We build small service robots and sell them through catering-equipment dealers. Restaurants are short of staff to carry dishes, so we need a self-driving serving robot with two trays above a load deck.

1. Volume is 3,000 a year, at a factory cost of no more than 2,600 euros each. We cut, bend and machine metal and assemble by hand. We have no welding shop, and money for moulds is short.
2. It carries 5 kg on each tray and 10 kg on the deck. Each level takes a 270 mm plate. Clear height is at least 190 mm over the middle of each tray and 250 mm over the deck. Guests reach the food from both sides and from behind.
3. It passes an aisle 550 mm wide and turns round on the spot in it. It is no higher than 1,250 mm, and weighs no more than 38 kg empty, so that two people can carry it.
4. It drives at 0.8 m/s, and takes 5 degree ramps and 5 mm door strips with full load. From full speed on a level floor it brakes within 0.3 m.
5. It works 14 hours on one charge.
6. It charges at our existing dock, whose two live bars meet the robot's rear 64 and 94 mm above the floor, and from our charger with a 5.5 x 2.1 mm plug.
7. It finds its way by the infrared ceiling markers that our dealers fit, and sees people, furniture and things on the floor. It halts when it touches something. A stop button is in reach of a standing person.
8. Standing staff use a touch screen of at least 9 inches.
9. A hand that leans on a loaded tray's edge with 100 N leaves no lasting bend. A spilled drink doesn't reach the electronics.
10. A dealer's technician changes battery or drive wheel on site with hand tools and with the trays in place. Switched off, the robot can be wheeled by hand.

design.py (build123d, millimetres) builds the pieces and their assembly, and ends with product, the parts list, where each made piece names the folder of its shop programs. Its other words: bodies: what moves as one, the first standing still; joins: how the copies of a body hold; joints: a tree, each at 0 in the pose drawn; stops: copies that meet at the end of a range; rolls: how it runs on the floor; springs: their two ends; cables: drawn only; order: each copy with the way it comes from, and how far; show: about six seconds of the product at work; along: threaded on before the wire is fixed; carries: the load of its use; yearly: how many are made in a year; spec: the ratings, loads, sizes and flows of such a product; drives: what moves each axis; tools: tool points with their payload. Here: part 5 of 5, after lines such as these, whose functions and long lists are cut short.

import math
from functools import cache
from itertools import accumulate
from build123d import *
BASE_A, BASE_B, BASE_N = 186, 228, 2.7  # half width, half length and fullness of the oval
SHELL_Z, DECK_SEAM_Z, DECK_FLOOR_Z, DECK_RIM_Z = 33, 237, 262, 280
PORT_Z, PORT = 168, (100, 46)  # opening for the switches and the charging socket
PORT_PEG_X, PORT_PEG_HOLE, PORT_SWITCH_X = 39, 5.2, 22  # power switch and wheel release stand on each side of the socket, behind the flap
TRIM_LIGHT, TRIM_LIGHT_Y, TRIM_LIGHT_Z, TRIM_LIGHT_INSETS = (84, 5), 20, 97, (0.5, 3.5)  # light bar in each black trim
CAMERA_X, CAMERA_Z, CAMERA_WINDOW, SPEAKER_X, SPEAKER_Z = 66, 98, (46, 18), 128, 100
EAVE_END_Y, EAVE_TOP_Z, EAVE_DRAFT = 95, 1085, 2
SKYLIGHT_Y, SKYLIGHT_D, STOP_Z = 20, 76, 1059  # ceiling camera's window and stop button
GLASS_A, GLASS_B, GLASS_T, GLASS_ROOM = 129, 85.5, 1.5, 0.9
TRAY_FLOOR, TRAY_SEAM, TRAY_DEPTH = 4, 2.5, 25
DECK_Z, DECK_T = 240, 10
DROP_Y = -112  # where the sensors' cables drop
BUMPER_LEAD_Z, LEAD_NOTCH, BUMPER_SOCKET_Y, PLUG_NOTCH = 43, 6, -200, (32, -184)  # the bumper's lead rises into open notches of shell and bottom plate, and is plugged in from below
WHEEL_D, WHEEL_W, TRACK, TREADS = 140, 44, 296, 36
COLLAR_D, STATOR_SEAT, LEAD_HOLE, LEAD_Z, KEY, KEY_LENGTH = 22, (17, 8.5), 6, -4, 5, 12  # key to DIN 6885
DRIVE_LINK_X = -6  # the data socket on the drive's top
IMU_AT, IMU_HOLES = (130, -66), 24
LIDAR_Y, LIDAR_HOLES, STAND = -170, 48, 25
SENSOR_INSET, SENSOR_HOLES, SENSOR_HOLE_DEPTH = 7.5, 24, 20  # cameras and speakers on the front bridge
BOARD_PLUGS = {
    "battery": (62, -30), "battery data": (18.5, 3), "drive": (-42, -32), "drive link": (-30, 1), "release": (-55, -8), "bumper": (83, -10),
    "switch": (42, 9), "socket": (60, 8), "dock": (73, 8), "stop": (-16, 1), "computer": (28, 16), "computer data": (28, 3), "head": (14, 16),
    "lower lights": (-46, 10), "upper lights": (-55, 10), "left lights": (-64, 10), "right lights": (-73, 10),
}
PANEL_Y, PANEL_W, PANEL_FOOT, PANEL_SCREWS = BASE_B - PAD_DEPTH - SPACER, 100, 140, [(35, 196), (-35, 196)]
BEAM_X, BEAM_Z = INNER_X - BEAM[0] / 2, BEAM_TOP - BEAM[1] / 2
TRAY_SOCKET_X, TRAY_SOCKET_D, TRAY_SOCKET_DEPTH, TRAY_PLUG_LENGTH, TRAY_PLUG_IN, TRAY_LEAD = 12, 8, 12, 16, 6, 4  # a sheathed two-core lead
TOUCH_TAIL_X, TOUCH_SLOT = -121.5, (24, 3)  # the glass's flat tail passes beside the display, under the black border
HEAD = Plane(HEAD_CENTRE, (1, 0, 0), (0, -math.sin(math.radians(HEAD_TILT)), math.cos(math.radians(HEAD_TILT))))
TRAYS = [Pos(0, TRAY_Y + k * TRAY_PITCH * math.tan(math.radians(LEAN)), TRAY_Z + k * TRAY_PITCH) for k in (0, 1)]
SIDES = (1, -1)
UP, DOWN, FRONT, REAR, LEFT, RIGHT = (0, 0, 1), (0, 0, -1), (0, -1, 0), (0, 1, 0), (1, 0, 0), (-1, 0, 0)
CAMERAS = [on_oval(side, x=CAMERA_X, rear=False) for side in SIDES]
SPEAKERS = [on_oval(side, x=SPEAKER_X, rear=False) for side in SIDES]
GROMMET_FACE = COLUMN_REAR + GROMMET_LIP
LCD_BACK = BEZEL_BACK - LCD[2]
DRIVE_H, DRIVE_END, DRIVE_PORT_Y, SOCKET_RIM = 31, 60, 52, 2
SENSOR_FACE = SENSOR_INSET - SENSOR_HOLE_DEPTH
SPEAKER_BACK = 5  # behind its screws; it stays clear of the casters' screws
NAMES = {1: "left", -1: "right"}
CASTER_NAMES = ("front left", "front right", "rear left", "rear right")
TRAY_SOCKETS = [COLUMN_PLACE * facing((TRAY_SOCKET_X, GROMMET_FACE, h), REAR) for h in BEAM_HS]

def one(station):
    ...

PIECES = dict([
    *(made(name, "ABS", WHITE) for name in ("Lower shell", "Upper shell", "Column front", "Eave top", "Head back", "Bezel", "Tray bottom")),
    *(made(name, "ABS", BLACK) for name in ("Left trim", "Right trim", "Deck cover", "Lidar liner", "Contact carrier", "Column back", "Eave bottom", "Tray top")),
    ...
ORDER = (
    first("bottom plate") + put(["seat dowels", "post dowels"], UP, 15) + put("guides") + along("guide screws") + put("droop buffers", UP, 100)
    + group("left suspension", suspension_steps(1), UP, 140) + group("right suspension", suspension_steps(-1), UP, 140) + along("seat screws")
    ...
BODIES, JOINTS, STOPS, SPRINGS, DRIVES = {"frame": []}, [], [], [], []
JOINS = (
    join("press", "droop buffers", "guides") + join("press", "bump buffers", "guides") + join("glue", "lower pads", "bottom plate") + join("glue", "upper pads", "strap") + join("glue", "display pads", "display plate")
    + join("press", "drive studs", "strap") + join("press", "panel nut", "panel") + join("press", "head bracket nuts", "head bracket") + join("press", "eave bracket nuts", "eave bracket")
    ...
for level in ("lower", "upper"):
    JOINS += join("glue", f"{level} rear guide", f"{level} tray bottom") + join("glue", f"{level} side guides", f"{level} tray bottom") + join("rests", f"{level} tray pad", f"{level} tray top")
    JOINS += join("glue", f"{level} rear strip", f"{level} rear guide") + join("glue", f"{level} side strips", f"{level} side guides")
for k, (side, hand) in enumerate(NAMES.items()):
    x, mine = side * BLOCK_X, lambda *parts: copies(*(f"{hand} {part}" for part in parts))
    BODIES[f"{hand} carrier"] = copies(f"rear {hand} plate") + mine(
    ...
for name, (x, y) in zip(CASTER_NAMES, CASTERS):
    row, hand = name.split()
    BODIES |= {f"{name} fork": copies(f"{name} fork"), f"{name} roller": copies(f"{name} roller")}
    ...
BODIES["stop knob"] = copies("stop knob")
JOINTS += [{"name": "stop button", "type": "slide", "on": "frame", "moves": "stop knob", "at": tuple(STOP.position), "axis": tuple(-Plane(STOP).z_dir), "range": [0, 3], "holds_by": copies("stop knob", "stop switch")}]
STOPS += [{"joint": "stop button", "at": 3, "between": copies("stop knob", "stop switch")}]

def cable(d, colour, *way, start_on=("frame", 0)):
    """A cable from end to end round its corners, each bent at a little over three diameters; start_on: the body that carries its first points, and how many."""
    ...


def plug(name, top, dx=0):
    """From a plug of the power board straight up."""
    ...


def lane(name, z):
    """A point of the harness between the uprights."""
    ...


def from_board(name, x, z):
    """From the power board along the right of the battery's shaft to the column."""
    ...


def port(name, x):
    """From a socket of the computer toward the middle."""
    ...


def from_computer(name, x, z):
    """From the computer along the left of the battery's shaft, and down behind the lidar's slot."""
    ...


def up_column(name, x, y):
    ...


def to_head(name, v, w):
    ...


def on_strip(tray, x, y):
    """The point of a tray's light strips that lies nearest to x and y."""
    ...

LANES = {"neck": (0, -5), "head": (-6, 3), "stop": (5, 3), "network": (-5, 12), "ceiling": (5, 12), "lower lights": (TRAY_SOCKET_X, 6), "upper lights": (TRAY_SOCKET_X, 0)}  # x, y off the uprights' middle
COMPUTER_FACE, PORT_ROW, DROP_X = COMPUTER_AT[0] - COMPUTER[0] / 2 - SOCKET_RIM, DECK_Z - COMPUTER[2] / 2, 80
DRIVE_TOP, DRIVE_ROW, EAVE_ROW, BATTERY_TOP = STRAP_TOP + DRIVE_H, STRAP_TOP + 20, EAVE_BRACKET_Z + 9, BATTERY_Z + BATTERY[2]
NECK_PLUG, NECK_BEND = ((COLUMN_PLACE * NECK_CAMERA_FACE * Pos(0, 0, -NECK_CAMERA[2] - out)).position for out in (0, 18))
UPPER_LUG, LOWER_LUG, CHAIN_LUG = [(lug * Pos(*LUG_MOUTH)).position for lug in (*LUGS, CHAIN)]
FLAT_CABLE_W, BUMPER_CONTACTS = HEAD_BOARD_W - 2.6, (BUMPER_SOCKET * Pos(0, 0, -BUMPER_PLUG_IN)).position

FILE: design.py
CABLES = [
    cable(6.5, "red", *plug("battery", 158), (62, 72, 158), (62, 72, BATTERY_TOP)),
    cable(3, "grey", *plug("battery data", 150), (53, 80, 150), (53, 80, BATTERY_TOP)),
    cable(6.5, "red", *plug("drive", DRIVE_ROW), (BOARD_PLUGS["drive"][0], DRIVE_END + SOCKET_RIM, DRIVE_ROW)),
    cable(4, "grey", *plug("drive link", 163), *((DRIVE_LINK_X, DRIVE_PORT_Y, z) for z in (163, DRIVE_TOP + SOCKET_RIM))),
    cable(4, "black", *plug("computer", PORT_ROW), (86, 122, PORT_ROW), *port("supply", 86)[::-1]),
    cable(3, "grey", *plug("computer data", PORT_ROW), (79, 114, PORT_ROW), *port("data", 79)[::-1]),
    cable(4, "black", *plug("switch", PORT_Z), (PORT_SWITCH_X, 184, PORT_Z), (PORT_SWITCH_X, PANEL_Y - 17.1, PORT_Z)),
    cable(5, "black", *plug("release", PORT_Z), (-PORT_SWITCH_X, 183, PORT_Z), (-PORT_SWITCH_X, PANEL_Y - 17.1, PORT_Z)),
    cable(4, "black", *plug("socket", 140), (56, 190, 140), (0, 182, 140), (0, 182, PORT_Z), (0, PANEL_Y - 13, PORT_Z)),
    cable(2.5, "red", *plug("dock", 130, -2.5), (9, UPPER_LUG.Y, 130), (9, UPPER_LUG.Y, UPPER_LUG.Z), UPPER_LUG),
    cable(2.5, "black", *plug("dock", 134, 2.5), (4, LOWER_LUG.Y, 134), (4, LOWER_LUG.Y, LOWER_LUG.Z), LOWER_LUG),
    cable(2.5, "grey", CHAIN_LUG, *((0, CHAIN_LUG.Y - 8, z) for z in (CHAIN_LUG.Z, 1.3))) | {"finish": "nickel"},  # antistatic ball chain, which brushes the floor
    cable(2.5, "grey", *port("imu", 92), (92, IMU_AT[1], PORT_ROW), (*IMU_AT, PORT_ROW), (*IMU_AT, DECK_Z - 7)),
    cable(3.5, "grey", *from_computer("lidar", -20, 120), (-20, LIDAR_Y + 19.6, 120)),
    cable(3, "black", *plug("bumper", 172), (DROP_X, 100, 172), (DROP_X, DROP_Y + 10, 172), (0, DROP_Y + 10, 172), (0, DROP_Y + 10, 100), (0, BUMPER_SOCKET_Y, 100), BUMPER_CONTACTS),
    cable(3, "black", BUMPER_CONTACTS, (0, BUMPER_SOCKET_Y, BUMPER_LEAD_Z), (0, -BASE_B, BUMPER_LEAD_Z)),
    cable(3.5, "grey", *up_column("neck", 86, -191), lane("neck", 915), NECK_BEND + (0, 9, -22), NECK_BEND, NECK_PLUG),
    cable(3.5, "grey", *up_column("ceiling", 81.5, -174), lane("ceiling", 915), (5, -80, 1005), (5, -32, EAVE_ROW), (5, SKYLIGHT_Y - 15, EAVE_ROW)),
    cable(5, "blue", *up_column("network", 76.5, -135), *to_head("network", 4, -66)),
    cable(4, "black", *from_board("head", -80, 215), *to_head("head", -4, -56)),
    cable(4, "yellow", *from_board("stop", -80, 208), lane("stop", 915), (21, -84, 1009), (21, -36, EAVE_ROW), (21, EAVE_END_Y - 18, EAVE_ROW), (7.5, EAVE_END_Y - 18, EAVE_ROW - 1)),
    cable(0.3, "orange", *(HEAD.from_local_coords((x, 0, w)) for x, w in ((80, LCD_BACK), (80, FLAT_CABLE_W), (58, FLAT_CABLE_W)))),
    cable(0.3, "orange", *(HEAD.from_local_coords((x, 0, w)) for x, w in ((TOUCH_TAIL_X, -GLASS_T), (TOUCH_TAIL_X, FLAT_CABLE_W), (-58, FLAT_CABLE_W)))),
]
for side, camera, speaker in zip(SIDES, CAMERAS, SPEAKERS):
    CABLES += [
        cable(3.5, "grey", *from_computer(f"{NAMES[side]} camera", side * 53, CAMERA_Z), (camera * Pos(0, CAMERA_Z, SENSOR_FACE - SENSOR_HOLE_DEPTH)).position),
        cable(2.5, "black", *from_computer(f"{NAMES[side]} speaker", side * 60, SPEAKER_Z), (speaker * Pos(0, SPEAKER_Z, -SENSOR_HOLE_DEPTH - SPEAKER_BACK)).position),
        cable(4, "white", *plug(f"{NAMES[side]} lights", 180), (BOARD_PLUGS[f"{NAMES[side]} lights"][0], 138, 180), (side * 125, 112, 180), *((side * x, y, TRIM_LIGHT_Z) for x, y in ((168.5, 102), (178.4, 60)))),
    ]
    for d, colour, dy, dz, end in ((2, "yellow", 0, 1.5, -31), (2, "green", -1.4, 0, -31), (2, "blue", 0, -1.5, -31), (2.5, "black", 1.9, 0, 23.2)):
        out, z, drop = TRACK / 2 + LEAD_Z + 1.4 * (dz == 0), WHEEL_D / 2 + dz, -60 + side * dy
        loop = [(out, side * end, z), (out, side * dy, z), (77 + dz, side * dy, z), (77 + dz, drop, z), (77 + dz, drop, DRIVE_ROW + dz), (48.5, drop + 8, DRIVE_ROW + dz)]
        CABLES += [cable(d, colour, *((side * x, y, z) for x, y, z in loop), start_on=(f"{NAMES[side]} carrier", 4))]
for name, z, tray, socket in zip(("lower lights", "upper lights"), (201, 194), TRAYS, TRAY_SOCKETS):
    x, level, strip = TRAY_SOCKET_X, tray.position.Z + BEAM_Z, on_strip(tray, TRAY_SOCKET_X, 200)
    bend, contacts, tail = ((socket * Pos(0, 0, depth)).position for depth in (LANES[name][1] - GROMMET_FACE, -TRAY_PLUG_IN, TRAY_PLUG_LENGTH + 10))
    slack = [(tray * Pos(px, py, BEAM_Z)).position for px, py in ((x, -48), (-26, -20), (26, 8), (-26, 36), (26, 64), (x, 95))]
    CABLES += [
        cable(TRAY_LEAD, "white", *from_board(name, -80, z), bend, contacts),
        cable(TRAY_LEAD, "white", contacts, tail, *slack, (x, strip.Y - 50, level), (x, strip.Y - 20, strip.Z - 1), (x, strip.Y, strip.Z - 1)),
    ]
    for side in SIDES:
        jumper = [on_strip(tray, side * 90, 182), *((tray * Pos(side * px, py)).position for px, py in ((88, 166), (136, 141), (150, 116))), on_strip(tray, side * 165, 116)]
        CABLES += [cable(1.2, colour, *(point + (0, 0, dz) for point in jumper)) for colour, dz in (("red", 0.6), ("black", -0.8))]

product = {
    "name": "Restaurant serving robot",
    "yearly": 3000,
    "pieces": PIECES,
    "bodies": BODIES,
    "joins": JOINS,
    "joints": JOINTS,
    "stops": STOPS,
    "springs": SPRINGS,
    "drives": DRIVES,
    "rolls": {"along": FRONT, "wheels": [[f"{hand} wheel", one(f"{hand} tyre")] for hand in NAMES.values()] + [[f"{name} roller", one(f"{name} roller")] for name in CASTER_NAMES]},
    "tools": [{"on": one(f"{level} tray top"), "at": tuple((tray * Pos(0, 0, TRAY_FLOOR)).position), "payload_kg": 5} for level, tray in zip(("lower", "upper"), TRAYS)] + [{"on": one("deck cover"), "at": (0, 30, DECK_FLOOR_Z), "payload_kg": 10}],
    "carries": [{"on": [one("upper tray top")], "newtons": 50}, {"on": [one("lower tray top")], "newtons": 50}, {"on": [one("deck cover")], "newtons": 100}],
    "cables": CABLES,
    "order": ORDER,
    "show": [
        {"light": True, "move": {"roll": 700}, "seconds": 2},
        {"light": True, "seconds": 1},
        {"move": {f"{name} swivel": 180 for name in CASTER_NAMES}, "seconds": 0.7},
        {"move": {"roll": 0}, "seconds": 2},
    ],
    "spec": {"size": [384, 468, 1111], "grams": 34000, "volts": 25.9, "watts": 35, "run_hours": 14},
}
